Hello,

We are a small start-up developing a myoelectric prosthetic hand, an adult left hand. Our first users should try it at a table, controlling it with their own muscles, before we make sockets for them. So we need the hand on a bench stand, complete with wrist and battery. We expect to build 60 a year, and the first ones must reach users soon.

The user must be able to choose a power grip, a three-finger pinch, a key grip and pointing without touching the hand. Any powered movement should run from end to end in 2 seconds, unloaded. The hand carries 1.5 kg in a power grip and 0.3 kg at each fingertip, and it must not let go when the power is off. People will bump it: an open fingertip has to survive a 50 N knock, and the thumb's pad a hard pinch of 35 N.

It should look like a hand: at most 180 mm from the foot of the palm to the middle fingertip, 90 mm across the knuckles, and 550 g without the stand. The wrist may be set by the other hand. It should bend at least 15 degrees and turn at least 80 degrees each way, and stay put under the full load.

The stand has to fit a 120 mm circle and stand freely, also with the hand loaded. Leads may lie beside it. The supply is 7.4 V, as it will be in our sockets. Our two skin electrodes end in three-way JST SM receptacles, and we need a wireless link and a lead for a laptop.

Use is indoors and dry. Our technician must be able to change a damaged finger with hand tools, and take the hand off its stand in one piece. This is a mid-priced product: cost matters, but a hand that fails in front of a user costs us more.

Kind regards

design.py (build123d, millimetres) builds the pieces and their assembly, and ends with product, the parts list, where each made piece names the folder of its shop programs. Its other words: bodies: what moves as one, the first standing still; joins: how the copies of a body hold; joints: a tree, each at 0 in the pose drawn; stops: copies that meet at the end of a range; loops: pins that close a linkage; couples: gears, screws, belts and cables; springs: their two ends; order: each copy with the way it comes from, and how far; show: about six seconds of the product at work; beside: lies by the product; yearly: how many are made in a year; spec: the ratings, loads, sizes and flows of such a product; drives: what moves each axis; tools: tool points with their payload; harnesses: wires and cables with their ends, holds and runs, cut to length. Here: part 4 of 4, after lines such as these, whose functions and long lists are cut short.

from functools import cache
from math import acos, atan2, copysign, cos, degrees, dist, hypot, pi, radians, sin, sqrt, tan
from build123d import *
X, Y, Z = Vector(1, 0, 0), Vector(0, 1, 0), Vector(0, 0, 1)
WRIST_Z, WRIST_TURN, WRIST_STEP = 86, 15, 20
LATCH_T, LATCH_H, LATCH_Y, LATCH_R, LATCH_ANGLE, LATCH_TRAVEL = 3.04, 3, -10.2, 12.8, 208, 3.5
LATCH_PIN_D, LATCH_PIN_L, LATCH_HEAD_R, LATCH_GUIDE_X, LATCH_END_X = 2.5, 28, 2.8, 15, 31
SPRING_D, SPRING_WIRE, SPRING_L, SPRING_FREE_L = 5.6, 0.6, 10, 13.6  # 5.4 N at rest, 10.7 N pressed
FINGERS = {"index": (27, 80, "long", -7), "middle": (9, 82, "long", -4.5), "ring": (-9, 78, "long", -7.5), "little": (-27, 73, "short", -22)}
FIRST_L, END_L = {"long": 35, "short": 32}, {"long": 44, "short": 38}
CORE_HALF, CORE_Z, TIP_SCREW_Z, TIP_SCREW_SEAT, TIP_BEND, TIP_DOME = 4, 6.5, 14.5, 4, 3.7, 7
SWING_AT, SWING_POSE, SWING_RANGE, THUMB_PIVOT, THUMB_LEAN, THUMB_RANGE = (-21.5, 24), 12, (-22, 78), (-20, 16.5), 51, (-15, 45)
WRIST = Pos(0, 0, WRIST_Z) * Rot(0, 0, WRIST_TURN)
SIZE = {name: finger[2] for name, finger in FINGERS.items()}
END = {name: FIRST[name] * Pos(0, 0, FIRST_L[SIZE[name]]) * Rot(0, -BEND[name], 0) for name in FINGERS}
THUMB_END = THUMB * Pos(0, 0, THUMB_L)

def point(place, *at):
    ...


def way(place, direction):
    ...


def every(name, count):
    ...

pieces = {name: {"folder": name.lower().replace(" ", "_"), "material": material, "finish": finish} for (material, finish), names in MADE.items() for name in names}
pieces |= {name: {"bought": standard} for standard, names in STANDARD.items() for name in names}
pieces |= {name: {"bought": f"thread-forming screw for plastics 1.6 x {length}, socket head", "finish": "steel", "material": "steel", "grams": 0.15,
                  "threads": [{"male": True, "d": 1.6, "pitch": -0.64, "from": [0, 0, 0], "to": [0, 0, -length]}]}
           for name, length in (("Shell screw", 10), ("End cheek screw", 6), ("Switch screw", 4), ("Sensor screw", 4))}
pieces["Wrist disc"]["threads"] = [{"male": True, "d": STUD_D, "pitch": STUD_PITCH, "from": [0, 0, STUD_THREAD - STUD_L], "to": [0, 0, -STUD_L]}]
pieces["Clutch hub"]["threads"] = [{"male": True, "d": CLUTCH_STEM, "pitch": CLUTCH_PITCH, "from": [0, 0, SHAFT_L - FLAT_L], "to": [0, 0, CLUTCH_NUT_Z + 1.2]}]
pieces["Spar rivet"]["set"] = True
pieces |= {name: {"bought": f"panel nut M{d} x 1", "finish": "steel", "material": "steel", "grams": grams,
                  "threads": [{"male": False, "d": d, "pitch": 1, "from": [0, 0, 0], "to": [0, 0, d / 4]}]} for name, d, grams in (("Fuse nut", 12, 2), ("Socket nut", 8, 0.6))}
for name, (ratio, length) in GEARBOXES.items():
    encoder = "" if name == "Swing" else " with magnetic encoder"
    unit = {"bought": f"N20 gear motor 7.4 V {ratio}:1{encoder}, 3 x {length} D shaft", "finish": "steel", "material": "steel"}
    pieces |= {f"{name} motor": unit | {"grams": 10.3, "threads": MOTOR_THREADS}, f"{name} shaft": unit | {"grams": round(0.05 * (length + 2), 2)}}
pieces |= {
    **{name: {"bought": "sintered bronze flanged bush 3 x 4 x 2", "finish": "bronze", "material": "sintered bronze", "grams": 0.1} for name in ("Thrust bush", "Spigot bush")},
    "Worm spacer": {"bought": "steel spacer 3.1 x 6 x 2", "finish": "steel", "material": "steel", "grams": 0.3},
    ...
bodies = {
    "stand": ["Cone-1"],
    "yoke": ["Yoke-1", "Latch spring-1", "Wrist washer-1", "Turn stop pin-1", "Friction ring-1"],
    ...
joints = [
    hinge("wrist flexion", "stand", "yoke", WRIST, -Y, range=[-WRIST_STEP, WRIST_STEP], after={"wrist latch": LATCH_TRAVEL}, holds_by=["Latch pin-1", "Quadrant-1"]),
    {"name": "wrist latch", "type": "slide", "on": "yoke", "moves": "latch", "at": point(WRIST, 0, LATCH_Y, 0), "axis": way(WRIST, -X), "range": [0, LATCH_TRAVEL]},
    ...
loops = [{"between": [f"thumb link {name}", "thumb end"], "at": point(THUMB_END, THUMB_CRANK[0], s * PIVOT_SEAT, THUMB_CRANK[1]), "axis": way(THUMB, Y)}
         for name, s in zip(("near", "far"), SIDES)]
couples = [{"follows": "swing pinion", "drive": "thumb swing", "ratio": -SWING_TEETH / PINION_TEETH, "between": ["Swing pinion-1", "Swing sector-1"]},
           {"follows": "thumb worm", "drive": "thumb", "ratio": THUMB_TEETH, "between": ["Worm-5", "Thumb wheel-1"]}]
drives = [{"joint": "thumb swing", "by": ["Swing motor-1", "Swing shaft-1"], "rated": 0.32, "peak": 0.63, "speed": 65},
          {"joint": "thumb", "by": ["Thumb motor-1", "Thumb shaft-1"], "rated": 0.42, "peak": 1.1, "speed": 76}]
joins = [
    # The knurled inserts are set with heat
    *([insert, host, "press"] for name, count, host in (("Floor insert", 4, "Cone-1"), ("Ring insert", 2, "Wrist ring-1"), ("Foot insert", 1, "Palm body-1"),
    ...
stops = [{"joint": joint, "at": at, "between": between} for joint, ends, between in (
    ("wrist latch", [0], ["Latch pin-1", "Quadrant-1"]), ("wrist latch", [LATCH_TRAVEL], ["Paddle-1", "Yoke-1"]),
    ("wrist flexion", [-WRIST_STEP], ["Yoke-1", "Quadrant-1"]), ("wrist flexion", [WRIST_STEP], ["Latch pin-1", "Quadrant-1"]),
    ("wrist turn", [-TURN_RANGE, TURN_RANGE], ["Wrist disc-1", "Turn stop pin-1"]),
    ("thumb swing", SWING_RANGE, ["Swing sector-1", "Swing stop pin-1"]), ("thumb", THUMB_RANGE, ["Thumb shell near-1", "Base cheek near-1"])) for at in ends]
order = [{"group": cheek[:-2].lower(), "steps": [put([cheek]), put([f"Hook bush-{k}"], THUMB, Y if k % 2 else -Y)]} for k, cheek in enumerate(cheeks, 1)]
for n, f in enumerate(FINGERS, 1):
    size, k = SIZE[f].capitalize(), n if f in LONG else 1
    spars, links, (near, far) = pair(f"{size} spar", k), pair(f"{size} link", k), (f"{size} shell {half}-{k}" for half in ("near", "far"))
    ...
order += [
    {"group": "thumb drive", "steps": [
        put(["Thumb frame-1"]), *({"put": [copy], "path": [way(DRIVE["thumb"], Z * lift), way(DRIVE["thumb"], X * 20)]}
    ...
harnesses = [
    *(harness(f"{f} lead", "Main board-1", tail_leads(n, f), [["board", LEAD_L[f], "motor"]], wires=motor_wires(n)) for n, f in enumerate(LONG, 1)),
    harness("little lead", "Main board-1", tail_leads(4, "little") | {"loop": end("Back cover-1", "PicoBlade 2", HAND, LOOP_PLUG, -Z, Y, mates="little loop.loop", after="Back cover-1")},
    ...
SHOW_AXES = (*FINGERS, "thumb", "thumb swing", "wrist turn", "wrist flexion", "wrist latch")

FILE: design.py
SHOW = [
    (0.8, (50, 47.5, 0, 0, 22.5, SWING_RANGE[0], 0, 0, 0)),
    (0.7, (0, 0, 0, 0, 0, 20, 0, 0, LATCH_TRAVEL)),
    (0.8, (0, 0, 0, 0, 0, 70, 0, -WRIST_STEP, LATCH_TRAVEL)),
    (0.2, (0, 0, 0, 0, 0, 70, 0, -WRIST_STEP, 0)),
    (1.2, (82, 78, 80, 86, 36, 70, 45, -WRIST_STEP, 0)),
    (1.1, (0, 78, 80, 86, 30, 70, 0, -WRIST_STEP, 0)),
    (0.6, (0, 39, 40, 43, 0, 35, 0, -WRIST_STEP, LATCH_TRAVEL)),
    (0.6, (0, 0, 0, 0, 0, 0, 0, 0, LATCH_TRAVEL)),
    (0.2, (0, 0, 0, 0, 0, 0, 0, 0, 0)),
]

product = {
    "name": "Myoelectric prosthetic hand on its stand",
    "yearly": 60,
    "pieces": pieces,
    "bodies": bodies,
    "joins": joins,
    "joints": joints,
    "loops": loops,
    "couples": couples,
    "drives": drives,
    "stops": stops,
    "springs": [{"copy": "Latch spring-1", "from": ["yoke", point(WRIST, LATCH_GUIDE_X, LATCH_Y, 0)], "to": ["latch", point(WRIST, LATCH_GUIDE_X + SPRING_L, LATCH_Y, 0)]}],
    # 1.5 kg over five digits. A finger bears 60 N on its open tip, or 200 N at its middle joint, before its shear pin lets go; the thumb's wire links open at the same 60 N.
    # Chassis, wrist disc and yoke carry the fingers' loads to the latch in metal.
    "tools": [{"on": bodies[f"{f} end"][0], "at": point(END[f], -6, 0, END_L[SIZE[f]] - TIP_DOME), "payload_kg": 0.3} for f in FINGERS]
    + [{"on": "Thumb pad-1", "at": point(THUMB_END, 12, 0, 22), "payload_kg": 0.3}],
    "order": order,
    "harnesses": harnesses,
    "beside": ["Radio module-1", *every("Electrode plug", 2)],
    "show": [{"move": dict(zip(SHOW_AXES, pose)), "seconds": seconds} for seconds, pose in SHOW],
    "spec": {"grams": 660, "volts": 7.4,
             "loads": [{"on": "Long fingertip-1", "newtons": 50, "way": way(END["index"], X), "at": point(END["index"], -6, 0, END_L["long"] - TIP_DOME)},  # a knock
                       {"on": "Thumb pad-1", "newtons": 35, "way": way(THUMB_END, -X), "at": point(THUMB_END, 12, 0, 22)}]},  # a hard pinch
}
